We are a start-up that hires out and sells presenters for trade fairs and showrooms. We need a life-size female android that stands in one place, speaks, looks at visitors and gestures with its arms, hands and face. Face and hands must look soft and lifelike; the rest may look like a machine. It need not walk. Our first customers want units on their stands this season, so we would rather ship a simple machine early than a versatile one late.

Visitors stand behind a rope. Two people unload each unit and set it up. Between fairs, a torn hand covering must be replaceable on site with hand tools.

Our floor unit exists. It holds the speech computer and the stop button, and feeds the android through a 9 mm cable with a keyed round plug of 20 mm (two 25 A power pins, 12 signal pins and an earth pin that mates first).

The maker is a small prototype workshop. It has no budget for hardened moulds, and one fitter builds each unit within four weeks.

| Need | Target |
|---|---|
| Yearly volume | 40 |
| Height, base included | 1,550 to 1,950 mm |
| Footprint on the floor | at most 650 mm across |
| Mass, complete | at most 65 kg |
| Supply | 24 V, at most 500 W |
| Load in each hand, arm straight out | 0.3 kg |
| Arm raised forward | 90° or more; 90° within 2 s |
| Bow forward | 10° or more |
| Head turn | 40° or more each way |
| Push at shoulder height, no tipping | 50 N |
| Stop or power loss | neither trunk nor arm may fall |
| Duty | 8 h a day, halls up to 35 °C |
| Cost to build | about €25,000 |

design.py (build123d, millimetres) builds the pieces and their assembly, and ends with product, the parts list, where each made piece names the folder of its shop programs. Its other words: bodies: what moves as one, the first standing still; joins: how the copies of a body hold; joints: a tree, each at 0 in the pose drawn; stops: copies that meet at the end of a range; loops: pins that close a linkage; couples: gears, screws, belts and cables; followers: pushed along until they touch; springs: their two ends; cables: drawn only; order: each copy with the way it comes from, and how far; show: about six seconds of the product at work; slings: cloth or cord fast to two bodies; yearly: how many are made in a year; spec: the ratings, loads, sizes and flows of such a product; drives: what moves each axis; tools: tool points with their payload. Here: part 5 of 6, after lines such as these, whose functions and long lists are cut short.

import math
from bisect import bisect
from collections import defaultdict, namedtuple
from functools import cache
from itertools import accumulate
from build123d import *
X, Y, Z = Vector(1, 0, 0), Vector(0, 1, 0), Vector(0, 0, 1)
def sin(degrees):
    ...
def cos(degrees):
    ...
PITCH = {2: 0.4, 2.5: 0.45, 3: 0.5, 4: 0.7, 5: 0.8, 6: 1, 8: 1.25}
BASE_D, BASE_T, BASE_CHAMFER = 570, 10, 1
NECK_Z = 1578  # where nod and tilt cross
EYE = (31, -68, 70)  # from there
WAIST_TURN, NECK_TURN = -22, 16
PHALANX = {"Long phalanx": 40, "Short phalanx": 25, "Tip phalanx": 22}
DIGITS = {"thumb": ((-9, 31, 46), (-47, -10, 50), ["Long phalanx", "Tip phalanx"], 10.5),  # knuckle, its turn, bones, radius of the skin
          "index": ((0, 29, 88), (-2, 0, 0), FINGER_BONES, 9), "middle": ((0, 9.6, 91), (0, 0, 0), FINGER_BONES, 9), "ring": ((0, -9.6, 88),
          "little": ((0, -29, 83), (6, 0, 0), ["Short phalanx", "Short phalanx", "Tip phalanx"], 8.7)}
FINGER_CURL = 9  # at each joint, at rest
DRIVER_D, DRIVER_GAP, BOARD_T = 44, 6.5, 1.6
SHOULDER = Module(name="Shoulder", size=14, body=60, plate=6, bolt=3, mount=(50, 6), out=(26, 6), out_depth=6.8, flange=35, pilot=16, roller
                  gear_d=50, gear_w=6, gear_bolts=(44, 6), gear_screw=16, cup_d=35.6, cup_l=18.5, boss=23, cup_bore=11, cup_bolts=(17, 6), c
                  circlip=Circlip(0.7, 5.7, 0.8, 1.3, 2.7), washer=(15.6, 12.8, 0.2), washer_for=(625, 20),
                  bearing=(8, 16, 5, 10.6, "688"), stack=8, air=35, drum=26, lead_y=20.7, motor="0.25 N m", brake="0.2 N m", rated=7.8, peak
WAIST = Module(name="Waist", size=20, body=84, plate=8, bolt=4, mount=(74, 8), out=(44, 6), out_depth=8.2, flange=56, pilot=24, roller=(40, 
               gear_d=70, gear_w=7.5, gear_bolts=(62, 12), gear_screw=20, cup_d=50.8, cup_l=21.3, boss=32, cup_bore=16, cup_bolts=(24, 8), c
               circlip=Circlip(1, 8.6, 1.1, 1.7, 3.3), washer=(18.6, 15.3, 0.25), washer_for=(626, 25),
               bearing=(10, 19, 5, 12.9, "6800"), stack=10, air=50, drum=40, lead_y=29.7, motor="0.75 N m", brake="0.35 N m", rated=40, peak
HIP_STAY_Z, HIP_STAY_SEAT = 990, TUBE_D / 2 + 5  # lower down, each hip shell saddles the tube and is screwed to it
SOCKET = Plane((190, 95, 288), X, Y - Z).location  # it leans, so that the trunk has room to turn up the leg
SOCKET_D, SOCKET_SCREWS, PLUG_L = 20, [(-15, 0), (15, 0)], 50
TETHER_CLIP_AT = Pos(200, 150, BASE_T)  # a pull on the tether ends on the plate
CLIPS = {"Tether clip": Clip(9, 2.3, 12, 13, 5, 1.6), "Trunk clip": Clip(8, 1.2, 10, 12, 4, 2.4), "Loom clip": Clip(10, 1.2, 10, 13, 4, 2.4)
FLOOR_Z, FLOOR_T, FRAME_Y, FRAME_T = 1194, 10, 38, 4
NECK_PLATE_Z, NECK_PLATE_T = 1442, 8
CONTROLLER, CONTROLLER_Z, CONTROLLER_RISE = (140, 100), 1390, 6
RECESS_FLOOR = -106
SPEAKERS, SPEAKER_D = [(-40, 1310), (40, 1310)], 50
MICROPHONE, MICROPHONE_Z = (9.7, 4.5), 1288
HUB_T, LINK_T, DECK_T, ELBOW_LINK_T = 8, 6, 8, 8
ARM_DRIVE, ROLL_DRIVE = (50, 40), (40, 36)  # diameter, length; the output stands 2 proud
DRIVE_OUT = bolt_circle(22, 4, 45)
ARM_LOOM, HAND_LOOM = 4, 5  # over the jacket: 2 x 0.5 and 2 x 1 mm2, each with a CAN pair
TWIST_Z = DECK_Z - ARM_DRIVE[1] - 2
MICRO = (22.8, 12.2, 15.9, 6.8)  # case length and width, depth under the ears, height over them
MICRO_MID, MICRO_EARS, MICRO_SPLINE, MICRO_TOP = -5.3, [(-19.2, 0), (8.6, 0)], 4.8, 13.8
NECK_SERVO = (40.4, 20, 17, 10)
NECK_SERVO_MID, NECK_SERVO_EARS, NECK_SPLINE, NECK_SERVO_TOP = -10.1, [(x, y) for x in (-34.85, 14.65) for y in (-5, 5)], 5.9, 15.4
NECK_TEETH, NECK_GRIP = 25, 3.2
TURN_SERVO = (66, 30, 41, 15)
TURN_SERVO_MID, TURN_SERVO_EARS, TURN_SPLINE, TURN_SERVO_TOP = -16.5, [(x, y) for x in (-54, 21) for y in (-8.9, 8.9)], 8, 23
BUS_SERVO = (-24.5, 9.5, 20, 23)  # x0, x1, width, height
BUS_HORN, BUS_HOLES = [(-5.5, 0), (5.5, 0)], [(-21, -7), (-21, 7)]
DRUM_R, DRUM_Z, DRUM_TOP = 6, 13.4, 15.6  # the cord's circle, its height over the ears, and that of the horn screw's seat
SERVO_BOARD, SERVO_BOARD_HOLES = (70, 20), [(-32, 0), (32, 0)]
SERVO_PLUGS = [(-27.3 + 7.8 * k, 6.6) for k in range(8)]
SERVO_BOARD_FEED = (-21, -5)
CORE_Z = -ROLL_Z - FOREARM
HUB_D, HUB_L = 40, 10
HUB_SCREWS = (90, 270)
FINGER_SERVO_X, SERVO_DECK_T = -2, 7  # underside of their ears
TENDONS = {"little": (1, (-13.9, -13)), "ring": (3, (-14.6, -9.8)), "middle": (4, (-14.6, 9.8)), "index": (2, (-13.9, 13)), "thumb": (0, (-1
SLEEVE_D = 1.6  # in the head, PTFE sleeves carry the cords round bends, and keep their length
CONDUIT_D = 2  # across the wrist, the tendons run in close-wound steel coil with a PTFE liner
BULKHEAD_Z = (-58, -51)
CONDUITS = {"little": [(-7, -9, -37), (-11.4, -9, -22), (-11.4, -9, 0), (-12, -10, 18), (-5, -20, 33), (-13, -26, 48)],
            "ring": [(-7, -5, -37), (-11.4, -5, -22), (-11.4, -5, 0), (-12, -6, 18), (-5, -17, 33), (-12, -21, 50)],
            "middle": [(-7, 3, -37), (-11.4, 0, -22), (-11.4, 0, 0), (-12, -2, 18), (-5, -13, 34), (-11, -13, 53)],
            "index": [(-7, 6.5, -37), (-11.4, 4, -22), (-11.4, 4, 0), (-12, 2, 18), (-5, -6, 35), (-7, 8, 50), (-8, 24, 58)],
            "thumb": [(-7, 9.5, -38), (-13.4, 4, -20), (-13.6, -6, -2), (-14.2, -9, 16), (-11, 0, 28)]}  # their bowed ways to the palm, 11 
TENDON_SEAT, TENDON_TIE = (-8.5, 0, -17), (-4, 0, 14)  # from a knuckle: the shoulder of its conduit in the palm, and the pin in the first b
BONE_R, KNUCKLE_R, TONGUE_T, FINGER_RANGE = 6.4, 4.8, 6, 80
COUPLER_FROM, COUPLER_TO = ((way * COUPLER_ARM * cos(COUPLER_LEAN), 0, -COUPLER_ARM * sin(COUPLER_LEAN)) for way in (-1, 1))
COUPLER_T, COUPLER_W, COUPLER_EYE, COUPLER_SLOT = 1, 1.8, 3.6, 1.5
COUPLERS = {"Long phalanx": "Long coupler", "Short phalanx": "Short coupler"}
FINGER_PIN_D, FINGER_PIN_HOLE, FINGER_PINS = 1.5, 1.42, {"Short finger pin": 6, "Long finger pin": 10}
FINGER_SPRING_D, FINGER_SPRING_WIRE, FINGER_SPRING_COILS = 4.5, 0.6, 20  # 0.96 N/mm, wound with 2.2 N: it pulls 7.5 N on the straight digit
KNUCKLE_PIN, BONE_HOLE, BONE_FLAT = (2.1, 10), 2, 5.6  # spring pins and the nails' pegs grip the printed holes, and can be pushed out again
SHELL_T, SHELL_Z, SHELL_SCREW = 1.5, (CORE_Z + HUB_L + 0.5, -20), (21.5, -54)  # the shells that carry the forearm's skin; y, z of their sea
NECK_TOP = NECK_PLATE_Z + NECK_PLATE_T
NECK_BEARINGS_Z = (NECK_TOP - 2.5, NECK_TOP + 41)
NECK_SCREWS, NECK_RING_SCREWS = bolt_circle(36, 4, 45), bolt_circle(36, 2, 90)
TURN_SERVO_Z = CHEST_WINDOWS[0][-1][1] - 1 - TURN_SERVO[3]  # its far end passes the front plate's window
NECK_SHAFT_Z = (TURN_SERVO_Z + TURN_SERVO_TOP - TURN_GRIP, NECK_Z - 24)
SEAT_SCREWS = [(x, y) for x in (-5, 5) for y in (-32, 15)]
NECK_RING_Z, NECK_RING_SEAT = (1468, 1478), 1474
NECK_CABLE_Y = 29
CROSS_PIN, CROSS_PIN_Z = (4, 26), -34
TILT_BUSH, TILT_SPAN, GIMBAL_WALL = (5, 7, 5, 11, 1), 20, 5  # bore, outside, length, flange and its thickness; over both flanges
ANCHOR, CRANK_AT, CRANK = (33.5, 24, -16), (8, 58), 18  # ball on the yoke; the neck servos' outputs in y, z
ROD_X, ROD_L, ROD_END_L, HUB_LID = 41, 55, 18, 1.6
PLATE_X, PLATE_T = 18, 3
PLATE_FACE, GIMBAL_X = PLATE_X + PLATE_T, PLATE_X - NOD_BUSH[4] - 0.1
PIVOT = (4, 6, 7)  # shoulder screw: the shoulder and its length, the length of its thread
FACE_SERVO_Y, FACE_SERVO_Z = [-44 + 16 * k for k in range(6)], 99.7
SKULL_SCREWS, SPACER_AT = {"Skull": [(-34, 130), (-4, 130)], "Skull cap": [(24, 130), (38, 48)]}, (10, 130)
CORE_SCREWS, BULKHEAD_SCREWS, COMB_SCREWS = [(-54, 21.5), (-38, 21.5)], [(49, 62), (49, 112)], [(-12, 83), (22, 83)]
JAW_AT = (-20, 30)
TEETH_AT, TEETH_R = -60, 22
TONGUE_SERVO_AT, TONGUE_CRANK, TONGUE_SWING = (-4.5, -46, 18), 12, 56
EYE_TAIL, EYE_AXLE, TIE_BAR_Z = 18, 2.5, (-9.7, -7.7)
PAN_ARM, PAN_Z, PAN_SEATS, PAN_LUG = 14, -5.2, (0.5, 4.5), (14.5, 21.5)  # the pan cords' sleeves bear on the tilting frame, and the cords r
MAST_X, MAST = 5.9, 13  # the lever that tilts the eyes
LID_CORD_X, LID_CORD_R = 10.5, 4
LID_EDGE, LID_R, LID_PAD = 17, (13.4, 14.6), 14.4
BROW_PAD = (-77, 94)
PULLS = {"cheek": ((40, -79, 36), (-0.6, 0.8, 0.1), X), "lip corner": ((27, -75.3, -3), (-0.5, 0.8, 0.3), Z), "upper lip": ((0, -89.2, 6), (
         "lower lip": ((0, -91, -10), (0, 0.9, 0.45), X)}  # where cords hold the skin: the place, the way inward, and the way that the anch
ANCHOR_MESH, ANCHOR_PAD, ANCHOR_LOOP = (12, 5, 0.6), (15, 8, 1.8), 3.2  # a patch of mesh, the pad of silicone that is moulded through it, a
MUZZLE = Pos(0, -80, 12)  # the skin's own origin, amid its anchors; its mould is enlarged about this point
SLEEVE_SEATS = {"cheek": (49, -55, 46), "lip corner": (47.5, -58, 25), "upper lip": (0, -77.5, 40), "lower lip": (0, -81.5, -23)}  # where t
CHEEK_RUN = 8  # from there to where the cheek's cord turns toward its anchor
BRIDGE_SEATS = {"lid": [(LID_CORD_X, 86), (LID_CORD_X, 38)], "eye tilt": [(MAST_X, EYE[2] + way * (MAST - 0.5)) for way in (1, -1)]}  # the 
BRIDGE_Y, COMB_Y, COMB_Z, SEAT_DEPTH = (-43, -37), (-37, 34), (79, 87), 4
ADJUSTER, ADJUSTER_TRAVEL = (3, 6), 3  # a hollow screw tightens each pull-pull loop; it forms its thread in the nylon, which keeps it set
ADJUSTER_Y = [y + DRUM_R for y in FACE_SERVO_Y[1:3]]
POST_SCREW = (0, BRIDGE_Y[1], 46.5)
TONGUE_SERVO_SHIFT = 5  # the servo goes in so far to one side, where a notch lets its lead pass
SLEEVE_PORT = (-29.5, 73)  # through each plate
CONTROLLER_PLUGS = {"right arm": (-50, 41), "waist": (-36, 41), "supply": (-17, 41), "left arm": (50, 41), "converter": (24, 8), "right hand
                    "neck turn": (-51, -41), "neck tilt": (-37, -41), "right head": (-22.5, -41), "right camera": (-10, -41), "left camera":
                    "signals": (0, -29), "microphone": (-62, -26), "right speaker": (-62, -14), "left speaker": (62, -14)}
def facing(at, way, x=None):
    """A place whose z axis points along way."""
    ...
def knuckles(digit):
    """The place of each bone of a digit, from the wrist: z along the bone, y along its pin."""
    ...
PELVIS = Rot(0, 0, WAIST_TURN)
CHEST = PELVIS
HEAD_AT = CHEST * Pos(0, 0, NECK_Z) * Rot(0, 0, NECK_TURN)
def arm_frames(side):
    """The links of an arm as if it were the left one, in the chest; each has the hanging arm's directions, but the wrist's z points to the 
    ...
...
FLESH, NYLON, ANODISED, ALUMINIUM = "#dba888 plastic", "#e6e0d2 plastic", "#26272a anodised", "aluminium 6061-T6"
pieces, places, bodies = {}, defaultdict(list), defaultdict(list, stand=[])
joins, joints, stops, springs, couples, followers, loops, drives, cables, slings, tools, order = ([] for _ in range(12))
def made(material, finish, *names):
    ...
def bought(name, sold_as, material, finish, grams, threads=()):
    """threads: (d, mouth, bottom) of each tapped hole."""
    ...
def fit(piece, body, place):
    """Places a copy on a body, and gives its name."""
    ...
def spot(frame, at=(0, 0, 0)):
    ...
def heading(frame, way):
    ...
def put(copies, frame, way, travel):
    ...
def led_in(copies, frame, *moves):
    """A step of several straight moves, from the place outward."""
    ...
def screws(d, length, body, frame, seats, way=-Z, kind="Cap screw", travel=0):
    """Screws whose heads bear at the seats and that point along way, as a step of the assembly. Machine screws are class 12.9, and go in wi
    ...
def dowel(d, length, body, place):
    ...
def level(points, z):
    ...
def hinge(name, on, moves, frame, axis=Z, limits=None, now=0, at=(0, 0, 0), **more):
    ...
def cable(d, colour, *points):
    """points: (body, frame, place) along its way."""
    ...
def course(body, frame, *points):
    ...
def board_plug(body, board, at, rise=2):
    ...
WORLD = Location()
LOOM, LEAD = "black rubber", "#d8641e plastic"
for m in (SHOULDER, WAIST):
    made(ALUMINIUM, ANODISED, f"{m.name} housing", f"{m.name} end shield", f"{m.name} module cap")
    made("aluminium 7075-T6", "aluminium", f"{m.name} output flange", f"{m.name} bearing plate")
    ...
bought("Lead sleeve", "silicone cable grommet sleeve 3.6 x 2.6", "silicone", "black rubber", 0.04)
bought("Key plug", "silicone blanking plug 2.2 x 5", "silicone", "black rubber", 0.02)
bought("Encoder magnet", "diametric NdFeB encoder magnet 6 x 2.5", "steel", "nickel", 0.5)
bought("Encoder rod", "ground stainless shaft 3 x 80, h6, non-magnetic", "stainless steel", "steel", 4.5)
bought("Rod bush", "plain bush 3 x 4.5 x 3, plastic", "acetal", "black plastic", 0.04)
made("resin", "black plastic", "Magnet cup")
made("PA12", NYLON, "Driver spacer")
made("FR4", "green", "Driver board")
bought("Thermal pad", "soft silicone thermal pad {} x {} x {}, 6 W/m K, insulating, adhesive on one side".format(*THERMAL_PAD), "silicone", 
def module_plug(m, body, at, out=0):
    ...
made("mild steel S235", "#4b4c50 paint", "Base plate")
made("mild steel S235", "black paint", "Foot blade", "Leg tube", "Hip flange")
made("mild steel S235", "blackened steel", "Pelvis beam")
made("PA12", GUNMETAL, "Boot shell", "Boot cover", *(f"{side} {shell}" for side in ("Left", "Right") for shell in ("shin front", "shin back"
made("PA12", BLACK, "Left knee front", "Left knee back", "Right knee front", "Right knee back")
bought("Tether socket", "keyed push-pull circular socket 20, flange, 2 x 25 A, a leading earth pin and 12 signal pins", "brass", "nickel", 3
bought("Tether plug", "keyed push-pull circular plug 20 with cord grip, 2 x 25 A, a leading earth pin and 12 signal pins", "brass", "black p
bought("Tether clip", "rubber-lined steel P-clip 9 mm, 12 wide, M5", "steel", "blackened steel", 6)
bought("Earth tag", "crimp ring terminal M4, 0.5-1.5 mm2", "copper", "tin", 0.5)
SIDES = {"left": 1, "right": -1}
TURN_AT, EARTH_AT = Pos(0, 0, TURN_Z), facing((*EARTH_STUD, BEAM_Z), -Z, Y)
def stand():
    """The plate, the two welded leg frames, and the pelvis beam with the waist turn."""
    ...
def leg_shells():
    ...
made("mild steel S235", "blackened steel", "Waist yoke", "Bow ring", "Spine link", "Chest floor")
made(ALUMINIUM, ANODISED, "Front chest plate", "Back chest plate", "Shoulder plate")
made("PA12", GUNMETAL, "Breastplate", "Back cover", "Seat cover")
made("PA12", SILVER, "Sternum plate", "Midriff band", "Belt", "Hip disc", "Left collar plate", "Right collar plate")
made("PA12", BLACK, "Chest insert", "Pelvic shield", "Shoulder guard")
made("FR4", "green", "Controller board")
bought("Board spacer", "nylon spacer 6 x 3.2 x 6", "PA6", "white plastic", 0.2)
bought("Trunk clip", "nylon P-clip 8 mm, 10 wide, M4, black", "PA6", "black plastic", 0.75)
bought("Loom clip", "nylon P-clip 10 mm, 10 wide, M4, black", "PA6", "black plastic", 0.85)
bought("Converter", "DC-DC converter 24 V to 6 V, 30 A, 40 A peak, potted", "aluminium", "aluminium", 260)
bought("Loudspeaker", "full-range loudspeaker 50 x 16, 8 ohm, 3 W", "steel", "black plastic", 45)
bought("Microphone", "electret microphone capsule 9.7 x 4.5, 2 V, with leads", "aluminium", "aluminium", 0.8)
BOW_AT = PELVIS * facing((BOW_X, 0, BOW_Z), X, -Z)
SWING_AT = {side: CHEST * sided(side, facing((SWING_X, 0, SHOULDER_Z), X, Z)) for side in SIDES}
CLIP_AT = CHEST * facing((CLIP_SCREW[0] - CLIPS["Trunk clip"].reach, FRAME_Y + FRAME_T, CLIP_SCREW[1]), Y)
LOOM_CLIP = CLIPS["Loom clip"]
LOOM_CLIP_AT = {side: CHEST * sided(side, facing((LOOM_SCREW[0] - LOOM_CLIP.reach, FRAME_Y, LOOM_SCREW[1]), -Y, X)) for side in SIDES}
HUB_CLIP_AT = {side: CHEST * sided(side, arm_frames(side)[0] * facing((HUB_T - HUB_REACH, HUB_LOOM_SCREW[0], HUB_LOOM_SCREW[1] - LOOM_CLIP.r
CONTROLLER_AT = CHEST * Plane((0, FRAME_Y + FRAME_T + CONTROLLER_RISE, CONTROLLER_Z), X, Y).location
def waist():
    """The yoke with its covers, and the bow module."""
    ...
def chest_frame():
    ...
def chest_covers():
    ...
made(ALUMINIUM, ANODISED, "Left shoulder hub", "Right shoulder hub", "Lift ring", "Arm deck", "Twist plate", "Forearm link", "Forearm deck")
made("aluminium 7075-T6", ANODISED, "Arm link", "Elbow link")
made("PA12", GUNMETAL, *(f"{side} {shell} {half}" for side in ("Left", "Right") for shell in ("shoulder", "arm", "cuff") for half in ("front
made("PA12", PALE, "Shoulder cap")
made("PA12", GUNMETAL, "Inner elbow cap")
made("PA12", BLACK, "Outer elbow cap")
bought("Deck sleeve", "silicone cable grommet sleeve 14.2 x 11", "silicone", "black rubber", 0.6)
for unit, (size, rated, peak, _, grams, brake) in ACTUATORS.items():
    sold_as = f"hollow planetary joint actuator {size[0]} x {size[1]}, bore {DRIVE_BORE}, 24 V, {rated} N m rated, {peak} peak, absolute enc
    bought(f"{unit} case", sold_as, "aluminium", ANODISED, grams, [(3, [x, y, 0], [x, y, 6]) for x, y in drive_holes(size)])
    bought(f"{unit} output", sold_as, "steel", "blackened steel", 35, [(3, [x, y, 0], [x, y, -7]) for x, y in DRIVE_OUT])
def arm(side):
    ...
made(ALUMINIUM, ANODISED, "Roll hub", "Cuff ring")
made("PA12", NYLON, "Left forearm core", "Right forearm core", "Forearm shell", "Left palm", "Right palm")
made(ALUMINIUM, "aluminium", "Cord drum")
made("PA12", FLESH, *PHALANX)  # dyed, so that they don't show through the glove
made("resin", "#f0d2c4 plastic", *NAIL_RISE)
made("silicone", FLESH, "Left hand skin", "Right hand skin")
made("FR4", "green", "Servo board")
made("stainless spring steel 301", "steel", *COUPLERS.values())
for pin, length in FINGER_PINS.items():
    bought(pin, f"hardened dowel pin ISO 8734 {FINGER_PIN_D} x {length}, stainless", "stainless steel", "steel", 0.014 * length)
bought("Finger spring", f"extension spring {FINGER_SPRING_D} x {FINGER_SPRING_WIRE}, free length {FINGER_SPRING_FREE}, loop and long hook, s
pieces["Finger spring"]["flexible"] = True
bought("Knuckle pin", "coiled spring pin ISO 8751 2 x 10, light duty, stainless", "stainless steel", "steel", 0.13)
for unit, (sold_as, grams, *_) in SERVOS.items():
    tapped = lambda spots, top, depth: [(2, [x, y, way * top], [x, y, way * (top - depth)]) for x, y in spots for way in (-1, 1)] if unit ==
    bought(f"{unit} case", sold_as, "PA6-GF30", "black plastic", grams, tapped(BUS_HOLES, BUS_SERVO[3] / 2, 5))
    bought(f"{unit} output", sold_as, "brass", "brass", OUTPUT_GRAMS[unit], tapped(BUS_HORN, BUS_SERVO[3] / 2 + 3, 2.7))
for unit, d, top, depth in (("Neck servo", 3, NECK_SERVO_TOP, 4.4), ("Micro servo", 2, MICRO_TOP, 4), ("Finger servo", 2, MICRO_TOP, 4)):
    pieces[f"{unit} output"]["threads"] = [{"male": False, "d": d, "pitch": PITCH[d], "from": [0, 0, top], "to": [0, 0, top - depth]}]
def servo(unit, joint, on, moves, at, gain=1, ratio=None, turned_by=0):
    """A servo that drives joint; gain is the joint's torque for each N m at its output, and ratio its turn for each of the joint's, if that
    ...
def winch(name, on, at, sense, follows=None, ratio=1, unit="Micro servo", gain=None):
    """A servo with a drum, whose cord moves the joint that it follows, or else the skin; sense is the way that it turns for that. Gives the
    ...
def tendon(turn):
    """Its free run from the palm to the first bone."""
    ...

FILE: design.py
def finger(side, digit, base, frames):
    """The bones of a digit with their couplers, pins and return spring. Gives the steps that put them on the palm, and the one for its nail."""
    hand, bones, steps = SIDES[side], DIGITS[digit][2], []
    before, holder, tongue, crossing = f"{side} hand", f"{side.capitalize()} palm-1", base, None

    def pinned(piece, length, body, into, frame, at):
        joins.append([pin := fit(piece, body, frame * facing(Vector(at) - Y * length / 2, Y)), into, "press"])
        steps.append(put(pin, frame, Y * hand, length / 2 + BONE_FLAT + 0.2))
        return pin

    for k, (bone, place) in enumerate(zip(bones, frames), 1):
        body, rod = f"{side} {digit} {k}", f"{side} {digit} coupler {k}"
        if bone in COUPLERS:
            steps.append(put(fit(COUPLERS[bone], rod, place * facing(curled(COUPLER_FROM, -FINGER_CURL) - Y * COUPLER_T / 2, Y, coupler_run(bone))), place, Z, 20))
            pinned("Short finger pin", FINGER_PINS["Short finger pin"], before, holder, tongue, COUPLER_FROM)
            hinge(rod, before, rod, tongue, -Y, at=COUPLER_FROM)
        link = fit(bone, body, place)
        steps.append(led_in(link, place, X * 2, Z * (PHALANX[bone] + 8)))
        pinned("Knuckle pin", KNUCKLE_PIN[1], body, link, place, (0, 0, 0))
        pin = pinned("Long finger pin", FINGER_PINS["Long finger pin"], body, link, place, COUPLER_TO)
        hinge(body, before, body, place, -Y, None if crossing else (0, FINGER_RANGE), FINGER_CURL)
        if crossing:
            loops.append({"between": [crossing, body], "at": spot(place, COUPLER_TO), "axis": heading(place, Y)})
        else:
            pinned("Short finger pin", FINGER_PINS["Short finger pin"], body, link, place, TENDON_TIE)
            spring = fit("Finger spring", before, base * Pos(SPRING_HOOK))
            steps += [put(spring, base, X, 30), screws(2.2, 6.5, before, base, [SPRING_SCREW + X * FINGER_SPRING_WIRE / 2], -X)]  # the screw's head clamps its loop
            springs.append({"copy": spring, "from": [before, spot(base, SPRING_SCREW)], "to": [body, spot(base, SPRING_HOOK)]})
            stops.append({"joint": body, "at": -FINGER_CURL, "between": [pin, holder]})
        before, holder, tongue, crossing = body, link, place * Pos(0, 0, PHALANX[bone]), rod
    joins.append([plate := fit("Thumb nail" if digit == "thumb" else "Nail", body, place), link, "press"])
    return steps, put(plate, place, X, 15)


def forearm(side, at):
    """The forearm and hand beyond the cuff; at is the wrist."""
    hand, name, core, palm = SIDES[side], side.capitalize(), f"{side} wrist", f"{side} hand"
    own = lambda place: at * (place if hand > 0 else Rot(0, 0, 180) * sided(side, place))
    flip = lambda x, y, z: (x, y * hand, z)
    steps, skin = [{"put": [fit(f"{name} forearm core", core, at)]}], fit(f"{name} hand skin", core, at)
    wrist, board = own(WRIST_SERVO), own(FOREARM_BOARD)
    bender = servo("Bus servo", f"{side} wrist bend", core, palm, wrist)
    hinge(f"{side} wrist bend", core, palm, at, -Y, (-45, 45))
    fingers = [put(bender, at, Z, 40), *(screws(2, 6, core, wrist, level(BUS_HOLES, way * (BUS_SERVO[3] / 2 + 3)), -Z * way) for way in (-1, 1)),
               put(fit(f"{name} palm", palm, at), at, Z, 40), *(screws(2, 5, palm, wrist, level(BUS_HORN, way * (BUS_SERVO[3] / 2 + 6)), -Z * way) for way in (-1, 1))]
    nails = []
    pull, arm_ = tendon(0).length - tendon(FINGER_RANGE).length, Vector(TENDON_SEAT).cross(tendon(0).normalized()).length  # its stroke, and its least arm
    for digit, (berth, guide) in TENDONS.items():
        servo_at, first, base = own(FINGER_SERVOS[berth]), f"{side} {digit} 1", own(Location(*DIGITS[digit][:2]))
        _, y, z = FINGER_SERVOS[berth].position
        parts, drum = winch(f"{side} {digit}", core, servo_at, math.copysign(1, hand * y), first, round(math.degrees(pull / DRUM_R) / FINGER_RANGE, 2), "Finger servo", arm_ / DRUM_R)
        steps += [put(parts, servo_at, -Z, 30), screws(2.2, 9.5, core, servo_at, level(MICRO_EARS, 0), Z), *drum]
        bones, nail_step = finger(side, digit, base, [own(place) for place in knuckles(digit)])
        fingers += bones
        nails.append(nail_step)
        sleeved = [*course(core, at, flip(*guide, BULKHEAD_Z[1] - SEAT_DEPTH), flip(*guide, BULKHEAD_Z[1])), *((palm if p[2] > 0 else core, at, flip(*p)) for p in CONDUITS[digit]),
                   *course(palm, base, Vector(TENDON_SEAT) - Z * SEAT_DEPTH, TENDON_SEAT)]
        cable(CONDUIT_D, "steel", *sleeved)  # it bears on a shoulder at each end
        cable(0.5, "black plastic", (f"{side} {digit} drum", at, flip(FINGER_SERVO_X - DRUM_Z, math.copysign(DRUM_R - MICRO_MID, y), z)), *sleeved, (first, base, curled(TENDON_TIE)))  # tendon
    for servo_at, plug in zip(FINGER_SERVOS, SERVO_PLUGS):
        _, y, z = servo_at.position
        way = [(11, MICRO[0] / 2), (12.6, 16.5)] if y > 0 else [(11, -MICRO[0] / 2), (12.5, -14.8), (16.4, -11.5), (16, 0), (15.2, 12.5), (12.8, 17)]
        cable(1.5, LEAD, *course(core, at, *(flip(u, v, z) for u, v in way), flip(10.9, 20.6, z)), board_plug(core, board, plug, 1))
    cable(1.5, LEAD, (core, wrist, (BUS_SERVO[0], 0, 0)), *course(core, at, flip(3, 1, -36), flip(12.5, 6, -44), flip(13.5, 11, -54), flip(13, 15, -68), flip(11.2, 20.6, -80)), board_plug(core, board, SERVO_PLUGS[5], 1))
    cuff = fit("Cuff ring", core, at)
    joins.extend([[skin, steps[0]["put"][0], "press"], [skin, f"{name} palm-1", "press"], [cuff, skin, "press"]])  # the glove is rolled on, and off again once the nails are pulled
    slings.append([skin, core, palm])  # it stretches and folds at the wrist, and the bones bend its fingers
    steps += [put(fit("Servo board", core, board), board, Z, 20), screws(2.2, 6.5, core, board, level(SERVO_BOARD_HOLES, BOARD_T)), *fingers]
    for half in (at, at * Rot(0, 0, 180)):
        steps += [put(fit("Forearm shell", core, half), half, Y, 40), screws(2.2, 9.5, core, half, [(0, SHELL_SCREW[0] + 1.7, SHELL_SCREW[1])], -Y)]
    hub, radial = at * Pos(0, 0, CORE_Z), [own(facing((0, 0, CORE_Z + HUB_L / 2 + 1), (cos(turn), sin(turn), 0))) for turn in HUB_SCREWS]
    boss, liner = fit("Roll hub", core, own(Pos(0, 0, CORE_Z))), fit("Deck sleeve", core, hub * Pos(0, 0, HUB_L - DECK_T))
    joins.append([liner, boss, "press"])
    order.extend([{"group": f"{side} hand", "steps": steps}, put(cuff, at, Z, 30), put(boss, hub, Z, 20), put(liner, hub, Z, 12), screws(3, 12, core, hub, level(DRIVE_OUT, HUB_L - 3.2)),
                  put(f"@{side} hand", at, Z, 30), *({**screws(3, 10, core, place, [(0, 0, HUB_D / 2 + 4.5)]), "aside": {cuff: [10 * v for v in heading(at, -Z)]}} for place in radial), put(skin, at, Z, 340), *nails])
    tools.append({"on": f"{name} palm-1", "at": spot(at, (-20, 0, 70)), "payload_kg": 0.3})


made(ALUMINIUM, ANODISED, "Neck plate", "Neck housing", "Gimbal")
made(ALUMINIUM, "aluminium", "Left head plate", "Right head plate")
made("stainless steel 303", "steel", "Neck shaft")
made("PA12", NYLON, "Servo seat", "Neck ring", "Neck yoke", "Cord bridge", "Cord comb", "Head bulkhead", "Head core", "Tongue crank", "Jaw", "Eye frame", "Tie bar", "Lid carrier", "Brow lever", "Skull", "Skull cap")
made("PA12", "black plastic", "Left hem clamp", "Right hem clamp")
made("resin", "white plastic", "Eyeball", "Tooth row")
made("resin", FLESH, "Left eyelid", "Right eyelid")
made("resin", "#b85a5e plastic", "Tongue")
made("silicone", FLESH, "Face skin", "Neck skin")
pieces.update({"Neck bearing inner ring": {"bought": "BEARING 6801"}, "Neck bearing outer ring": {"bought": "BEARING 6801"}, "Push rod": {"bought": f"ROD M3x{ROD_L}"}, "Nut": {"bought": "ISO4032 M3"},
               **{f"Dowel {size}": {"bought": f"ISO2338 {size}"} for size in ("2x14", "2.5x32")}})
bought("Pivot screw", "shoulder screw 4 x 6, M3", "steel", "steel", 1.8)
pieces["Pivot screw"]["threads"] = [{"male": True, "d": 3, "pitch": 0.5, "from": [0, 0, 0], "to": [0, 0, -PIVOT[2]]}]
bought("Head spacer", "round aluminium spacer 6 x 36, M3 both ends", "aluminium", "aluminium", 2.5, [(3, [0, 0, way * PLATE_X], [0, 0, way * (PLATE_X - 9)]) for way in (-1, 1)])
bought("Neck crank", "aluminium horn, 25 teeth, M3 at 18", "aluminium", "aluminium", 2.2, [(3, [CRANK, 0, NECK_SERVO_TOP + HUB_LID], [CRANK, 0, NECK_SERVO_TOP - NECK_GRIP])])
bought("Tilt bush", "flanged plain bush 5 x 7 x 5, flange 11, plastic", "acetal", "black plastic", 0.2)
bought("Nod bush", "flanged plain bush 4 x 5.5 x 4, flange 9.5, plastic", "acetal", "black plastic", 0.12)
bought("Cord adjuster", "vented hexagon head screw M3 x 6, bore 0.9, stainless", "stainless steel", "steel", 0.7)
pieces["Cord adjuster"]["threads"] = [{"male": True, "d": ADJUSTER[0], "pitch": -PITCH[ADJUSTER[0]], "from": [0, 0, 0], "to": [0, 0, -ADJUSTER[1]]}]
bought("Link ball", "ball link M3, 7 mm ball", "brass", "brass", 1)
bought("Link eye", "ball link M3, 7 mm ball", "PA6", "black plastic", 0.6, [(3, [ROD_END_L, 0, 0], [ROD_END_L - 10, 0, 0])])
bought("Eye camera", "USB eye camera 8 mm, under a dark iris dome, 5 V", "acrylic", "#1c120e plastic", 1.5)
bought("Cord anchor", "polyester mesh tab 12 x 5 with a woven loop", "fabric", "white fabric", 0.03)
bought("Lashes", "false eyelash strip", "PBT", "black plastic", 0.1)
bought("Wig", "fringed bob wig, synthetic fibre on a net cap", "fabric", "#1d1a1b fabric", 160)


def neck_column():
    housing, shaft = fit("Neck housing", "chest", CHEST * Pos(0, 0, NECK_TOP)), fit("Neck shaft", "neck", HEAD_AT * Pos(0, 0, NECK_SHAFT_Z[0] - NECK_Z))
    low, high = ([fit("Neck bearing inner ring", "neck", CHEST * Pos(0, 0, z)), fit("Neck bearing outer ring", "chest", CHEST * Pos(0, 0, z))] for z in NECK_BEARINGS_Z)
    plate, sleeve = fit("Neck plate", "chest", CHEST * Pos(0, 0, NECK_PLATE_Z)), fit("Deck sleeve", "chest", CHEST * Pos(0, NECK_CABLE_Y, NECK_PLATE_Z))
    turner = servo("Turn servo", "neck turn", "chest", "neck", CHEST * TURN_SERVO_AT, turned_by=NECK_TURN - 90)  # the skin takes 1.7 N m at either end of the range
    joins.extend([[sleeve, plate, "press"], *([inner, shaft, "press"] for inner, _ in (low, high)), *([outer, housing, "press"] for _, outer in (low, high))])
    hinge("neck turn", "chest", "neck", CHEST, Z, (-50, 50), NECK_TURN, at=(0, 0, NECK_BEARINGS_Z[1]))
    order.append({"group": "neck column", "steps": [
        {"put": [housing]}, put(low, CHEST, -Z, 20), put(high, CHEST, Z, 20), put(shaft, CHEST, Z, 70),
        put(plate, CHEST, -Z, 20), put(sleeve, CHEST, -Z, 12), screws(3, 10, "chest", CHEST, level(NECK_SCREWS, NECK_TOP + 4)),
        put(fit("Neck ring", "chest", CHEST), CHEST, Z, 120), screws(3, 30, "chest", CHEST, level(NECK_RING_SCREWS, NECK_RING_SEAT)),
        put(fit("Servo seat", "chest", CHEST), CHEST, -Z, 20), screws(3, 16, "chest", CHEST, level(SEAT_SCREWS, NECK_PLATE_Z - 9), Z),
        put(turner, CHEST, -Z, 30), screws(2.9, 13, "chest", CHEST, level(TURN_SERVO_HOLES, TURN_SERVO_Z), Z)]})


def eyes():
    """The steps that put the eyes' frame and the lids' carriers on their axle, and the eyes and lids on them."""
    at = HEAD_AT * Pos(0, *EYE[1:])
    bar, axle = at * Pos(0, EYE_TAIL, TIE_BAR_Z[0]), fit("Dowel 2.5x32", "head", at * facing((-16, 0, 0), X))
    first, then, last = [put(fit("Eye frame", "eye frame", at), at, Z, 40)], [put(axle, at, X, 70)], [put(fit("Tie bar", "tie bar", bar), bar, Y, 40)]
    for side, way in SIDES.items():
        eye, body, lid = at * Pos(way * EYE[0], 0, 0), f"{side} eye", f"{side} lid"
        ball, camera, pin = fit("Eyeball", body, eye), fit("Eye camera", body, eye), fit("Dowel 2x14", body, eye * Pos(0, 0, -7))
        carrier, shell, lashes = fit("Lid carrier", lid, eye * facing((-way * LID_PAD, 0, 0), -X * way)), fit(f"{side.capitalize()} eyelid", lid, eye), fit("Lashes", lid, eye * Rot(-LID_EDGE, 0, 0))
        joins.extend([[camera, ball, "glue"], [pin, ball, "glue"], [shell, carrier, "glue"], [lashes, shell, "glue"]])
        hinge("eye pan" if way > 0 else "right eye pan", "eye frame", body, eye, Z, (-30, 30) if way > 0 else None)
        hinge(lid, "head", lid, eye, X, (-8, 38), at=(-way * 19, 0, 0))
        first.append(put(carrier, at, -Y, 20))
        then += [put(ball, eye, -Y, 30), put(pin, eye, Z, 25), put(camera, eye, -Y, 15)]
        last += [screws(2.2, 6.5, body, bar, [(way * EYE[0], 0, -0.1)], Z, travel=15), put(shell, eye, Z - Y, 30), put(lashes, eye, -Y, 15)]
    hinge("eye tilt", "head", "eye frame", at, X, (-20, 20))
    hinge("tie bar", "left eye", "tie bar", bar, Z, at=(EYE[0], 0, 1))
    loops.append({"between": ["tie bar", "right eye"], "at": spot(bar, (-EYE[0], 0, 1)), "axis": heading(bar, Z)})
    joins.append([axle, "Head core-1", "glue"])
    return [*first, *then, *last]


def head():
    at, nod = HEAD_AT, "gimbal"
    core, tongue_at = fit("Head core", "head", at), at * TONGUE_SERVO
    pusher, crank = servo("Micro servo", "tongue crank", "head", "tongue crank", tongue_at), fit("Tongue crank", "tongue crank", tongue_at * Rot(0, 0, 90 - TONGUE_SWING))
    upper, lower, jaw = fit("Tooth row", "head", at * Pos(0, TEETH_AT, 0)), fit("Tooth row", "jaw", at * Pos(0, TEETH_AT, -6) * Rot(0, 180, 0)), fit("Jaw", "jaw", at)
    driver = dowel(2, 10, "tongue crank", at * Pos(*TONGUE_PIN, -5))
    joins.extend([[crank, pusher[1], "glue"], [driver, crank, "glue"], [upper, core, "glue"], [lower, jaw, "glue"]])
    hinge("tongue crank", "head", "tongue crank", tongue_at, Z, (0, 2 * TONGUE_SWING), at=(0, 0, MICRO_TOP))
    joints.append({"name": "tongue", "type": "slide", "on": "head", "moves": "tongue", "at": spot(at, (0, -45, -3)), "axis": heading(at, -Y), "range": [0, round(2 * TONGUE_CRANK * sin(TONGUE_SWING), 1)]})
    loops.append({"between": ["tongue", "tongue crank"], "type": "slot", "at": spot(at, (*TONGUE_PIN, -3)), "axis": heading(at, Z), "along": heading(at, X)})
    jaw_at = at * facing((BUS_SERVO[3] / 2 - PLATE_X, *JAW_AT), -X, -Y)
    opener = servo("Bus servo", "jaw", "head", "jaw", jaw_at)
    hinge("jaw", "head", "jaw", jaw_at, -Z, (0, 20))
    plate = lambda side, way: put(fit(f"{side.capitalize()} head plate", "head", at * Plane.YZ.location * Pos(0, 0, way * (PLATE_X + PLATE_T / 2) - PLATE_T / 2)), at, X * way, 30)
    outside = lambda way, spots, extra=0: [(way * (PLATE_FACE + extra), y, z) for y, z in spots]
    steps = [{"put": [core]}, led_in(pusher, at, X * TONGUE_SERVO_SHIFT, -Z * 50), screws(2.2, 9.5, "head", tongue_at, level(MICRO_EARS, 2.5)), put(crank, tongue_at, Z, 30),
             put(fit("Tongue", "tongue", at), at, -Y, 60), put(driver, at, -Z, 20), put(upper, at, -Y, 30), *eyes(), plate("right", -1), screws(2.2, 9.5, "head", at, outside(-1, CORE_SCREWS), X),
             put(opener, at, X, 50), screws(2, 6, "head", at, outside(-1, JAW_SERVO_SCREWS), X), *(put(fit(name, "head", at), at, X, 45) for name in ("Head bulkhead", "Cord bridge")),
             screws(2.9, 16, "head", at, [POST_SCREW], -Y),
             put(fit("Head spacer", "head", at * facing((0, *SPACER_AT), X)), at, X, 20), screws(3, 10, "head", at, outside(-1, [SPACER_AT]), X),
             plate("left", 1), screws(3, 10, "head", at, outside(1, [SPACER_AT]), -X), screws(2.2, 9.5, "head", at, outside(1, CORE_SCREWS), -X),
             *(screws(2.2, 9.5, "head", at, outside(way, BULKHEAD_SCREWS), -X * way) for way in (-1, 1))]
    for side, way in SIDES.items():
        steps += [put(fit("Cord comb", "head", at * plate_at(way, 0, sum(COMB_Z) / 2)), at, X * way, 25), screws(2.2, 13, "head", at, outside(way, COMB_SCREWS, 4.5), -X * way),
                  put(bush := fit("Nod bush", "head", at * facing((way * PLATE_X, 0, 0), -X * way)), at, -X * way, 10)]
        joins.append([bush, f"{side.capitalize()} head plate-1", "press"])
    for board in HEAD_BOARDS:
        steps += [put(fit("Servo board", "head", at * board), at, Y, 20), screws(2.2, 6.5, "head", at * board, level(SERVO_BOARD_HOLES, BOARD_T))]
    rods = []
    for side, way in SIDES.items():
        seats = [at * plate_at(way, y, FACE_SERVO_Z, -Z) for y in FACE_SERVO_Y]
        lifter = servo("Micro servo", f"{side} brow", "head", f"{side} brow", seats[0])
        lever = fit("Brow lever", f"{side} brow", at * plate_at(way, FACE_SERVO_Y[0], FACE_SERVO_Z, Vector(0, BROW_PAD[0] - FACE_SERVO_Y[0], BROW_PAD[1] - FACE_SERVO_Z)))
        joins.append([lever, lifter[1], "glue"])
        hinge(f"{side} brow", "head", f"{side} brow", seats[0], -Z * way, (-8, 8), at=(0, 0, MICRO_TOP))
        steps += [put(lifter, seats[0], Z, 30), screws(2, 5, "head", seats[0], level(MICRO_EARS, 2.5)), put(lever, seats[0], Z, 25)]
        eye, lip = ("eye pan", "upper lip") if way > 0 else ("eye tilt", "lower lip")
        motions = [(f"{side} lid", f"{side} lid", round(LID_CORD_R / DRUM_R, 2)), (eye, eye, round((PAN_ARM if way > 0 else MAST) / DRUM_R, 1)), (f"{side} cheek", None, 1), (f"{side} lip corner", None, 1), (lip, None, 1)]
        drums = []
        for (name, follows, ratio), seat in zip(motions, seats[1:]):
            case, drum = winch(name, "head", seat, way if follows else -way, follows, ratio)
            steps += [put(case, seat, Z, 30), screws(2, 5, "head", seat, level(MICRO_EARS, 2.5))]
            drums += drum
            face_cord(name, way, seat)
        adjusters = [fit("Cord adjuster", "head", at * Pos(way * (PLATE_FACE + DRUM_Z), y, COMB_Z[1] + ADJUSTER_TRAVEL)) for y in ADJUSTER_Y]
        steps += [led_in(adjusters, at, Z * (ADJUSTER[1] - ADJUSTER_TRAVEL + 0.2), X * way * 20), *drums]
        tipper_at = at * plate_at(way, *CRANK_AT)
        tipper, arm_ = servo("Neck servo", "neck nod" if way > 0 else "neck tilt", "head", f"{side} crank", tipper_at, 2), fit("Neck crank", f"{side} crank", tipper_at)
        drives[-1]["with"] = "neck tilt" if way > 0 else "neck nod"
        hinge(f"{side} crank", "head", f"{side} crank", tipper_at, Z, at=(0, 0, NECK_SERVO_TOP))
        steps += [put(tipper, tipper_at, Z, 30), screws(3, 6, "head", tipper_at, level(NECK_SERVO_EARS, 2.5)), put(arm_, tipper_at, Z, 25),
                  screws(3, 5, f"{side} crank", tipper_at, [(0, 0, NECK_SERVO_TOP + HUB_LID)])]
        rods += push_rod(side, way)
    steps += [put(jaw, at, -Z, 70), screws(2, 5, "jaw", jaw_at, level(BUS_HORN, BUS_SERVO[3] / 2 + 6)), put(fit("Pivot screw", "head", at * plate_at(1, *JAW_AT)), at, X, 40),
              led_in(fit("Nut", "head", at * facing((PLATE_X, *JAW_AT), -X)), at, -X * 4.5, -Z * 70), put(lower, at, -Y, 30)]
    yoke, gimbal = fit("Neck yoke", "neck", at), fit("Gimbal", nod, at * Pos(0, 0, -5))
    cross, pin = dowel(*CROSS_PIN, "neck", at * facing((-CROSS_PIN[1] / 2, 0, CROSS_PIN_Z), X)), dowel(TILT_BUSH[0], TILT_SPAN + 2 * GIMBAL_WALL, nod, at * facing((0, -TILT_SPAN / 2 - GIMBAL_WALL, 0), Y))
    bushes = {way: fit("Tilt bush", "neck", at * facing((0, way * (TILT_SPAN / 2 - TILT_BUSH[4]), 0), Y * way)) for way in (-1, 1)}
    joins.extend([[cross, yoke, "glue"], [pin, gimbal, "press"], *([bush, yoke, "glue"] for bush in bushes.values())])
    hinge("neck tilt", "neck", nod, at, Y, (-15, 15))
    hinge("neck nod", nod, "head", at, X, (-25, 25))
    order.extend([{"group": "head frame", "steps": steps}, put(yoke, at, Z, 40), put(cross, at, X, 30), *(put(bush, at, Y * way, 8) for way, bush in bushes.items()),
                  put(gimbal, at, Z, 20), put(pin, at, -Y, 40), put("@head frame", at, Z, 60), *(put(fit("Pivot screw", nod, at * facing((way * GIMBAL_X, 0, 0), X * way)), at, X * way, 40) for way in (-1, 1)), *rods])
    for name, way in (("Skull", -1), ("Skull cap", 1)):
        order.extend([put(fit(name, "head", at), at, Y * way, 130), *(screws(3, 8, "head", at, outside(side, SKULL_SCREWS[name], 3), -X * side) for side in (-1, 1))])
    skin, neck = fit("Face skin", "head", at * MUZZLE), fit("Neck skin", "head", CHEST * ON_CHEST)
    joins.append([neck, skin, "glue"])
    slings.append([neck, "chest", "head"])
    patches = [fit("Cord anchor", "head", at * place) for place in ANCHORS]
    joins.extend([skin, patch, "overmould"] for patch in patches)  # the silicone runs through the mesh
    slings.append([skin, "head", "jaw"])  # it is buttoned to the skull, held on the pads of jaw and brows by primed silicone adhesive, and stretches with them and with the cords
    # The skin is rolled down inside out, and each cord is hitched to its loop as its anchor comes to it; the drums then take up the slack
    order.extend([{"group": "face", "steps": [{"put": patches}, put(skin, at, Z, 340), put(neck, at, -Z, 40)]}, put("@face", at, Z, 340)])
    for side, way in SIDES.items():
        order.extend([put(fit(f"{side.capitalize()} hem clamp", "chest", CHEST * sided(side, WORLD)), CHEST, X * way, 30), *(screws(2.9, 16, "chest", CHEST * seat, [(0, 0, 0)]) for seat in hem_screws(way))])


def push_rod(side, way):
    """A rod with a ball link at each end, from a neck servo's crank down to the yoke."""
    top, bottom = rod_ends(way)
    along, body, crank = (bottom - top).normalized(), f"{side} rod", f"{side} crank"
    axis = (X * way - along * (along.X * way)).normalized()
    ends = [[fit("Link ball", on, HEAD_AT * facing(p, X * way)), fit("Link eye", body, HEAD_AT * facing(p, axis, along * turn))] for p, on, turn in ((top, crank, 1), (bottom, "neck", -1))]
    rod = fit("Push rod", body, HEAD_AT * facing((top + bottom) / 2 - along * ROD_L / 2, -along))
    locks = [put(fit("Nut", body, HEAD_AT * facing(p + along * turn * ROD_END_L, along * turn)), HEAD_AT, -along * turn, 20) for p, turn in ((top, 1), (bottom, -1))]
    order.append({"group": body, "steps": [{"put": [rod]}, *locks, put(ends[0], HEAD_AT, -along, 20), put(ends[1], HEAD_AT, along, 20)]})
    joints.append({"name": body, "type": "ball", "on": crank, "moves": body, "at": spot(HEAD_AT, top), "axis": heading(HEAD_AT, along)})
    loops.append({"between": [body, "neck"], "type": "ball", "at": spot(HEAD_AT, bottom), "axis": heading(HEAD_AT, X)})
    return [put(f"@{body}", HEAD_AT, X * way, 30), *(screws(*size, on, HEAD_AT, [p + X * way * 3], -X * way) for size, p, on in (((3, 10), top, crank), ((2.9, 16), bottom, "neck")))]

def face_cord(name, way, seat):
    """From a drum into the comb, and in a sleeve to a seat beside what it moves. Lids and eyes are pulled back by the cord's other end, lips and cheeks by the skin."""
    key, x, y = name.removeprefix("left ").removeprefix("right "), PLATE_FACE + DRUM_Z, (HEAD_AT.inverse() * seat).position.Y
    on = lambda body, *points: course(body, HEAD_AT, *((way * u, v, w) for u, v, w in points))
    if key in PULLS:
        route, run, length = {"cheek": ([(37, -8, 73.5), (44, -28, 64), (49, -46, 48)], -Y, CHEEK_RUN), "lip corner": ([(33, 8, 73.5), (38, -18, 70), (48, -42, 50), (47.5, -56, 33)], -Z, 7),
                              "upper lip": ([(30, 24, 73), (27, -14, 71), (26, -38, 58), (22, -58, 48), (11, -73, 50), (1, -77.5, 46)], -Z, 6),
                              "lower lip": ([(30, 24, 73), (27, -14, 71), (27, -37, 55), (26, -39, 5), (22, -44, -17), (12, -60, -28), (3, -75, -32), (0, -81, -28)], Z, 6)}[key]
        mouth, body = Vector(SLEEVE_SEATS[key]), "jaw" if key == "lower lip" else "head"
        runs = [(on("head", *route), on(body, mouth, mouth + run * SEAT_DEPTH), on(body, mouth + run * length, spot(anchor_at(key, 1), (0, 0, ANCHOR_LOOP))))]
    else:
        port, runs = SLEEVE_PORT[0] + (-2 if key == "lid" else 2), []
        for k, high in enumerate((SLEEVE_PORT[1] + 2, SLEEVE_PORT[1] - 2)):
            route = on("head", (30, port + (0 if key == "lid" else 4), high - 1), (PLATE_FACE + 1, port, high), (PLATE_X - 3, port, high))
            if key == "eye pan":
                u, w, (front, back), (side, out) = PAN_SEATS[k], EYE[2] + PAN_Z, (EYE[1] + v for v in PAN_LUG), (("right", -1), ("left", 1))[k]
                bare = [*on("eye frame", (u, front, w), (u + 2 * out, front - 0.7, w)), *on(f"{side} eye", (out * EYE[0], EYE[1] + PAN_ARM, w))]
                runs.append(([*route, *on("head", (u + 4, -27, high - 3), (u, -34, w + 1))], on("eye frame", (u, back, w), (u, back - SEAT_DEPTH, w)), bare))
            else:
                u, w = BRIDGE_SEATS[key][k]
                end = on(name, (u, EYE[1] + LID_CORD_R * cos(120 + 100 * k), EYE[2] + LID_CORD_R * sin(120 + 100 * k))) if key == "lid" else on("eye frame", (u, EYE[1], EYE[2] + (MAST, -MAST)[k]))
                runs.append(([*route, *on("head", (min(u, 9), -28, (high + w) / 2), (u, -32, w))], on("head", (u, BRIDGE_Y[1], w), (u, BRIDGE_Y[1] - SEAT_DEPTH, w)), [*on("head", (u, BRIDGE_Y[0], w)), *end]))
    for (route, seated, bare), edge, shoulder in zip(runs, (y - DRUM_R, y + DRUM_R), (COMB_Z[0] + 3, COMB_Z[1] + ADJUSTER_TRAVEL - ADJUSTER[1])):
        sleeved = [*on("head", (x, edge, shoulder), (x, edge, COMB_Z[0] - 1)), *route, *seated]
        cable(SLEEVE_D, "white plastic", *sleeved)
        cable(0.5, "black plastic", *on(f"{name} drum", (x, edge, FACE_SERVO_Z)), *on("head", (x, edge, COMB_Z[1])), *sleeved, *bare)


def wig():
    joins.append([hair := fit("Wig", "head", HEAD_AT), "Skull cap-1", "glue"])  # hook-and-loop tape, which parts by hand
    order.append(put(hair, HEAD_AT, Z, 260))


def from_controller(plug, x):
    """From a plug, round the board's lower edge at x."""
    u, v = CONTROLLER_PLUGS[plug]
    return [board_plug("chest", CONTROLLER_AT, (u, v), 6), *course("chest", CONTROLLER_AT, (u, v + 5, 23), (x, CONTROLLER[1] / 2 + 14, 21))]


def into_chest(plug, x):
    """The same, and on through a window of the back plate."""
    return [*from_controller(plug, x), *course("chest", CHEST, (x, FRAME_Y + 2, 1308), (x, 18, 1322))]


def actuator_plug(size, body, back, out=0):
    return body, back, (4 - size[0] / 2 - out, 0, 4.5)


def arm_cables(side, lift, twist, bend, roll):
    hand = SIDES[side]
    shoulder, lifted, twisted, elbow, wrist = arm_frames(side)
    on = lambda body, link, *points: course(body and f"{side} {body}" or "chest", CHEST * sided(side, link), *((x, hand * y, z) for x, y, z in points))
    chest = lambda *points: course("chest", CHEST, *((hand * x, y, z) for x, y, z in points))
    yoke, top, upper, fore = (f"{side} {link}" for link in ("shoulder", "deltoid", "upper arm", "forearm"))
    swing_plug, lift_plug = ([module_plug(SHOULDER, body, at, out) for out in (0, 9)] for body, at in (("chest", SWING_AT[side]), (yoke, lift)))
    clipped_at = lambda body, at, k: course(body, at, *((k, hand * y, LOOM_CLIP.d / 2 + LOOM_CLIP.wall) for y in (7, -7)))
    round_the_cap = lambda *points: on("shoulder", shoulder, *((r * sin(turn), y, -r * cos(turn)) for turn, r, y in points))
    # The loop between the two clips has 100 to spare, where the swing takes 70
    armpit = lambda k: [*clipped_at("chest", LOOM_CLIP_AT[side], -k), *chest((73 - k, 31, 1324), (82 - k / 2, 29, 1308 - k), (99 + k / 2, 26, 1308 - k), (108 + k, 25, 1324), (108 + k, 22 + k, 1366), (114, 22 + k, 1390)),
                        *on("shoulder", shoulder, (-47, 29 + k, -45), (-37, 40 + k, -35 - k)), *clipped_at(yoke, HUB_CLIP_AT[side], -k)[::-1], *on("shoulder", shoulder, (-31, -18, -22 - k))]
    down_the_arm = lambda k: on("deltoid", lifted, (k + 3, -9, -35), (k, -1, -44), (k, 0, -54), (k, 0, TWIST_Z)) + on("upper arm", twisted, (k, 0, TWIST_Z - 12))
    # One open turn inside the upper arm gives each loom 45 to spare, where lift, twist and elbow together take 35
    coiled = lambda k: on("upper arm", twisted, *((k + 3 + r * sin(turn), r * cos(turn), z + k) for turn, r, z in ((90, 11, -123), (180, 17, -139), (270, 17, -153), (360, 17, -167))))
    round_the_elbow = lambda k: on("upper arm", twisted, (k, 25, -208), (k, 35, -240), (k, 28, -265)) + on("forearm", elbow, (k, 26, 14), (k, 27.6, 0), (k, 27.2, -12))
    elbow_plug = [actuator_plug(ARM_DRIVE, upper, bend, out) for out in (0, 12)]
    cable(ARM_LOOM, LOOM, *into_chest(f"{side} arm", hand * 45), *chest((37, 2, 1375)), *swing_plug[::-1])
    cable(ARM_LOOM, LOOM, *swing_plug, *chest((52, 12, 1392), (68, 30, 1382)), *armpit(2.5), *round_the_cap((-45, 36, -39), (-18, 37, -46), (12, 39, -46)), *lift_plug[::-1])
    # The twist's lead hangs in a loop under the deck, and has 50 to spare at the top of the lift
    cable(ARM_LOOM, LOOM, *lift_plug, *on("deltoid", lifted, (-3, -43, -45), (-10, -40, -57), (-19, -32, -71), (-4, -34, -86), (12, -35, -75), (8, -37, -60)), *(actuator_plug(ARM_DRIVE, top, twist, out) for out in (6, 0)))
    cable(ARM_LOOM, LOOM, *lift_plug, *round_the_cap((34, 37, -32)), *down_the_arm(-2.5), *coiled(-2.5), *on("upper arm", twisted, (-3, 10, -188)), *elbow_plug[::-1])
    cable(ARM_LOOM, LOOM, *elbow_plug, *on("upper arm", twisted, (-10, 11, -197)), *round_the_elbow(-2.5),
          *on("forearm", elbow, (-12, 20, -34), (-25, 7, -48), (-29, 2, -60)), *(actuator_plug(ROLL_DRIVE, fore, roll, out) for out in (5, 0)))
    cable(HAND_LOOM, LOOM, *into_chest(f"{side} hand", hand * 54), *chest((50, 6, 1362), (57, 12, 1384), (73, 28, 1384)), *armpit(-2), *round_the_cap((-38, 33, -36), (-4, 29, -39), (28, 33, -37), (42, 35, -23)),
          *down_the_arm(2), *coiled(2), *on("upper arm", twisted, (10, 20, -185)), *round_the_elbow(2), *on("forearm", elbow, (2, 20, -31), (0, 4, -44), (0, 0, -57)), *on("wrist", wrist, (0, 0, CORE_Z)))
    # In the roll hub the hand loom is spliced to a flat tail of 0.5 mm2, which its plug takes
    cable(1.6, LOOM, *on("wrist", wrist, (0, 0, CORE_Z), (0, 0, CORE_Z + 6), (-7, 0, CORE_Z + 11.5), (-18, 0, CORE_Z + 11.5), (-22.5, 8, -127), (-17, 18.5, -123), (-10, 22.6, -118)),
          board_plug(f"{side} wrist", CHEST * sided(side, wrist) * (FOREARM_BOARD if hand > 0 else Rot(0, 0, 180) * sided(side, FOREARM_BOARD)), SERVO_BOARD_FEED))


def trunk_cables():
    loops_on_floor = [(175 + (125 - k) * sin(60 * k), 400 - (125 - k) * cos(60 * k), 3 + 1.6 * k) for k in range(1, 22)]
    clip_z = CLIPS["Tether clip"].d / 2 + CLIPS["Tether clip"].wall
    cable(9, LOOM, *course("stand", SOCKET, (0, 0, PLUG_L), (0, 0, PLUG_L + 8)), *course("stand", WORLD, (194, 152, 195), (200, 118, 110), (200, 103, 56)), *course("stand", TETHER_CLIP_AT, (0, -8, clip_z), (0, 8, clip_z)),
          *course("stand", WORLD, (201, 200, BASE_T + 5), (205, 250, 6), *loops_on_floor, (60, 560, 20), (-40, 700, 4.5)))  # tether
    beside = lambda z, x, y: ("stand", tube_at(z), (x, y, 0))
    leg = [beside(350, 10, 27), beside(480, 10, 27), beside(522, 8, 23), beside(565, 10, 27), beside(700, 10, 27), beside(850, 10, 27)]
    up_the_leg = [*course("stand", SOCKET, (0, 0, -14), (0, 0, -24)), *leg, *course("stand", WORLD, (124, 46, 960), (119, 46, HIP_STAY_Z), (120, 47, 1030))]
    # Behind the waist the trunk lies in a free loop, and so does the turn's lead beside it: both stay slack over the whole of turn and bow
    cable(8, LOOM, *up_the_leg, *course("stand", WORLD, (120, 48, 1076), (92, 52, 1106), (50, 86, 1114), (-5, 98, 1111), (-42, 92, 1117), (-56, 84, 1142), (-36, 78, 1168)),
          *course("pelvis", PELVIS, (-22, 66, 1188)), *course("chest", CHEST, (-4, 54, 1222), (-6, 49, 1260)), *course("chest", CLIP_AT, (0, 6, 5.2), (0, -6, 5.2)), *from_controller("supply", -10)[::-1])
    cable(3, LOOM, ("chest", CLIP_AT, (0, -8, 5.2)), *from_controller("signals", 0)[::-1])  # the trunk's signal cores
    bow, turn = ([module_plug(WAIST, body, at, out) for out in (0, 12)] for body, at in (("pelvis", BOW_AT), ("stand", TURN_AT)))
    cable(4, LOOM, *from_controller("waist", -39), *course("chest", CHEST, (-42, 54, 1240), (-56, 50, 1190)), *course("pelvis", PELVIS, (-58, 22, 1181)), *bow[::-1])
    cable(4, LOOM, *bow, *course("pelvis", PELVIS, (-58, 2, 1184), (-74, 10, 1164), (-76, 12, 1138)), *course("stand", WORLD, (-84, 4, 1124), (-88, -10, 1108), (-86, 6, 1094), (-78, 36, 1094), (-74, 49, 1078), (-74, 47, 1058), (-60, 26, 1005)), *turn[::-1])
    cable(8, LOOM, *from_controller("converter", 38), *course("chest", CHEST, (38, FRAME_Y + 2, 1290), (42, 14, 1268), (52, 8, 1238), (45, 8, 1220), (31, 8, 1218)))
    cable(2, "#6f9c2e plastic", *up_the_leg, ("stand", WORLD, (112, 56, 1060)), *course("stand", EARTH_AT, (17, 0, 1.65), (11, 0, 1.65)))  # the earth core leaves the trunk for its stud
    for side, way in SIDES.items():
        x, z = SPEAKERS[way > 0]
        cable(2, LOOM, *into_chest(f"{side} speaker", way * 61), *course("chest", CHEST, (way * 50, -40, z + 6), (x, RECESS_FLOOR + 18, z)))
    cable(1.5, LOOM, *into_chest("microphone", -50), *course("chest", CHEST, (-26, -30, 1284), (-24, -48, 1280), (0, -84, MICROPHONE_Z), (0, RECESS_FLOOR + 2 + MICROPHONE[1], MICROPHONE_Z)))
    cable(2.5, LEAD, *into_chest("neck turn", -35), *course("chest", CHEST, (-22, 18, 1350), (-8, 27, TURN_SERVO_Z - 44), (0, 23, TURN_SERVO_Z - 35), (0, TURN_SERVO_MID + TURN_SERVO[0] / 2, TURN_SERVO_Z - 35)))


def head_cables():
    up_the_neck = lambda x, y: [*course("chest", CHEST, (4 * x, NECK_CABLE_Y + y, 1385), (x, NECK_CABLE_Y + y, 1412), (x, NECK_CABLE_Y + y, NECK_TOP), (x, NECK_CABLE_Y + y + 1, NECK_RING_Z[1])),
                                ("neck", HEAD_AT, (x, 26 + y, -55)), ("head", HEAD_AT, (1.5 * x, 37 + y, -14))]
    for (side, way), board in zip(SIDES.items(), HEAD_BOARDS[::-1]):
        on_head = lambda *points: course("head", HEAD_AT, *((way * x, y, z) for x, y, z in points))
        on_board = lambda u, *points: course("head", HEAD_AT * board, *((u, v, BOARD_T + rise) for v, rise in points))
        plug = lambda k: on_board(SERVO_PLUGS[k if way > 0 else 7 - k][0], (15, 7), (14, 1.8), (9, 0.8))
        u, v = SERVO_BOARD_FEED
        cable(4, LOOM, *into_chest(f"{side} head", way * 26), *up_the_neck(way * 2.1, 2.4), *on_head((5, 48, 22), (3, 62, 46)), *on_board(u, (v - 10, 6), (v - 3, 2)))
        cable(2.5, LEAD, *into_chest("neck nod" if way > 0 else "neck tilt", way * 31), *up_the_neck(way * 3.2, -1.6),
              *on_head((8, 36, 25), (8, 30, 48), (8, CRANK_AT[0] + NECK_SERVO_MID + NECK_SERVO[0] / 2, CRANK_AT[1])))
        for k, y in enumerate(FACE_SERVO_Y):
            cable(1.5, LEAD, *on_head((7, y, FACE_SERVO_Z - MICRO_MID + MICRO[0] / 2), (3 + 2 * k, y + 6, 121), (3 + 2 * k, 46, 124.5), (6 + 2 * k, 58, 124), (21, 63, 116 - 4 * k)), *plug(7 - k))
        start = on_head((-4.5, -40, 31), (2, -34, 31), (10, -28, 36), (10, -8, 43)) if way > 0 else on_head((7.5, JAW_AT[0] - BUS_SERVO[0], JAW_AT[1]))
        cable(1.5, LEAD, *start, *on_head((12, 32, 36), (14, 57, 42)), *plug(0))
        eye = HEAD_AT * Pos(way * EYE[0], *EYE[1:])
        cable(1, LOOM, *into_chest(f"{side} camera", way * 21), *up_the_neck(way * 0.6, -3.5), *on_head((2, 28, 30), (2, 24, 70), (2, -28, 75), (5, -44, 76), (20, -49, 82)),
              *course(f"{side} eye", eye, (5.6, 10, 7.3), (0, -6, 2.5)))


stand()
waist()
chest_frame()
head()
for side in SIDES:
    arm(side)
chest_covers()
leg_shells()
wig()
trunk_cables()
head_cables()


def copies(piece, name):
    return [place * piece for place in places[name]]


if __name__ == "__main__":
    assembly = Compound(children=[
        *copies(make_foot_blade(), "Foot blade"),  # Foot blade
        *copies(make_leg_tube(), "Leg tube"),  # Leg tube
        *copies(make_hip_flange(), "Hip flange"),  # Hip flange
        *copies(make_housing(WAIST), "Waist housing"),  # Waist housing
        *copies(make_output_flange(WAIST), "Waist output flange"),  # Waist output flange
        *copies(make_rotor_shaft(WAIST), "Waist rotor shaft"),  # Waist rotor shaft
        *copies(make_bearing_plate(WAIST), "Waist bearing plate"),  # Waist bearing plate
        *copies(make_end_shield(WAIST), "Waist end shield"),  # Waist end shield
        *copies(make_roller_inner_ring(WAIST), "Waist roller inner ring"),  # Waist roller inner ring
        *copies(make_roller_outer_ring(WAIST), "Waist roller outer ring"),  # Waist roller outer ring
        *copies(make_rotor_bearing_inner_ring(WAIST), "Waist rotor bearing inner ring"),  # Waist rotor bearing inner ring
        *copies(make_rotor_bearing_outer_ring(WAIST), "Waist rotor bearing outer ring"),  # Waist rotor bearing outer ring
        *copies(make_flexspline(WAIST), "Waist flexspline"),  # Waist flexspline
        *copies(make_wave_generator(WAIST), "Waist wave generator"),  # Waist wave generator
        *copies(make_stator(WAIST), "Waist stator"),  # Waist stator
        *copies(make_rotor(WAIST), "Waist rotor"),  # Waist rotor
        *copies(make_brake_disc(), "Waist brake disc"),  # Waist brake disc
        *copies(make_brake_body(), "Waist brake body"),  # Waist brake body
        *copies(make_encoder_magnet(), "Encoder magnet"),  # Encoder magnet
        *copies(make_lead_sleeve(), "Lead sleeve"),  # Lead sleeve
        *copies(make_key_plug(), "Key plug"),  # Key plug
        *copies(make_o_ring(55, 1), "O-ring 55x1"),  # O-ring 55x1
        *copies(make_set_screw(3, 5), "Set screw M3x5"),  # Set screw M3x5
        *copies(make_circlip(WAIST), "Waist circlip"),  # Waist circlip
        *copies(make_wave_washer(WAIST), "Waist wave washer"),  # Waist wave washer
        *copies(make_encoder_rod(), "Encoder rod"),  # Encoder rod
        *copies(make_rod_bush(), "Rod bush"),  # Rod bush
        *copies(make_magnet_cup(), "Magnet cup"),  # Magnet cup
        *copies(make_clamp_shim(WAIST), "Waist clamp shim"),  # Waist clamp shim
        *copies(make_cap_screw(5, 16), "Cap screw M5x16"),  # Cap screw M5x16
        *copies(make_cap_screw(3, 10), "Cap screw M3x10"),  # Cap screw M3x10
        *copies(make_circular_spline(WAIST), "Waist circular spline"),  # Waist circular spline
        *copies(make_cap_screw(3, 20), "Cap screw M3x20"),  # Cap screw M3x20
        *copies(make_driver_spacer(), "Driver spacer"),  # Driver spacer
        *copies(make_driver_board(), "Driver board"),  # Driver board
        *copies(make_thermal_pad(), "Thermal pad"),  # Thermal pad
        *copies(make_cap_screw(2, 25), "Cap screw M2x25"),  # Cap screw M2x25
        *copies(make_module_cap(WAIST), "Waist module cap"),  # Waist module cap
        *copies(make_cap_screw(2.5, 40), "Cap screw M2.5x40"),  # Cap screw M2.5x40
        *copies(make_base_plate(), "Base plate"),  # Base plate
        *copies(make_countersunk_screw(8, 20), "Countersunk screw M8x20"),  # Countersunk screw M8x20
        *copies(make_pelvis_beam(), "Pelvis beam"),  # Pelvis beam
        *copies(make_cap_screw(6, 16), "Cap screw M6x16"),  # Cap screw M6x16
        *copies(make_cap_screw(4, 10), "Cap screw M4x10"),  # Cap screw M4x10
        *copies(make_earth_tag(), "Earth tag"),  # Earth tag
        *copies(make_cap_screw(4, 8), "Cap screw M4x8"),  # Cap screw M4x8
        *copies(make_pelvic_shield(), "Pelvic shield"),  # Pelvic shield
        *copies(make_hip_disc(), "Hip disc"),  # Hip disc
        *copies(make_belt(), "Belt"),  # Belt
        *copies(make_tapping_screw(2.9, 9.5), "Tapping screw 2.9x9.5"),  # Tapping screw 2.9x9.5
        *copies(make_waist_yoke(), "Waist yoke"),  # Waist yoke
        *copies(make_dowel(5, 16), "Dowel 5x16"),  # Dowel 5x16
        *copies(make_cap_screw(4, 14), "Cap screw M4x14"),  # Cap screw M4x14
        *copies(make_seat_cover(), "Seat cover"),  # Seat cover
        *copies(make_cap_screw(3, 12), "Cap screw M3x12"),  # Cap screw M3x12
        *copies(make_bow_ring(), "Bow ring"),  # Bow ring
        *copies(make_cap_screw(4, 12), "Cap screw M4x12"),  # Cap screw M4x12
        *copies(make_spine_link(), "Spine link"),  # Spine link
        *copies(make_chest_floor(), "Chest floor"),  # Chest floor
        *copies(make_converter(), "Converter"),  # Converter
        *copies(make_cap_screw(3, 8), "Cap screw M3x8"),  # Cap screw M3x8
        *copies(make_housing(SHOULDER), "Shoulder housing"),  # Shoulder housing
        *copies(make_output_flange(SHOULDER), "Shoulder output flange"),  # Shoulder output flange
        *copies(make_rotor_shaft(SHOULDER), "Shoulder rotor shaft"),  # Shoulder rotor shaft
        *copies(make_bearing_plate(SHOULDER), "Shoulder bearing plate"),  # Shoulder bearing plate
        *copies(make_end_shield(SHOULDER), "Shoulder end shield"),  # Shoulder end shield
        *copies(make_roller_inner_ring(SHOULDER), "Shoulder roller inner ring"),  # Shoulder roller inner ring
        *copies(make_roller_outer_ring(SHOULDER), "Shoulder roller outer ring"),  # Shoulder roller outer ring
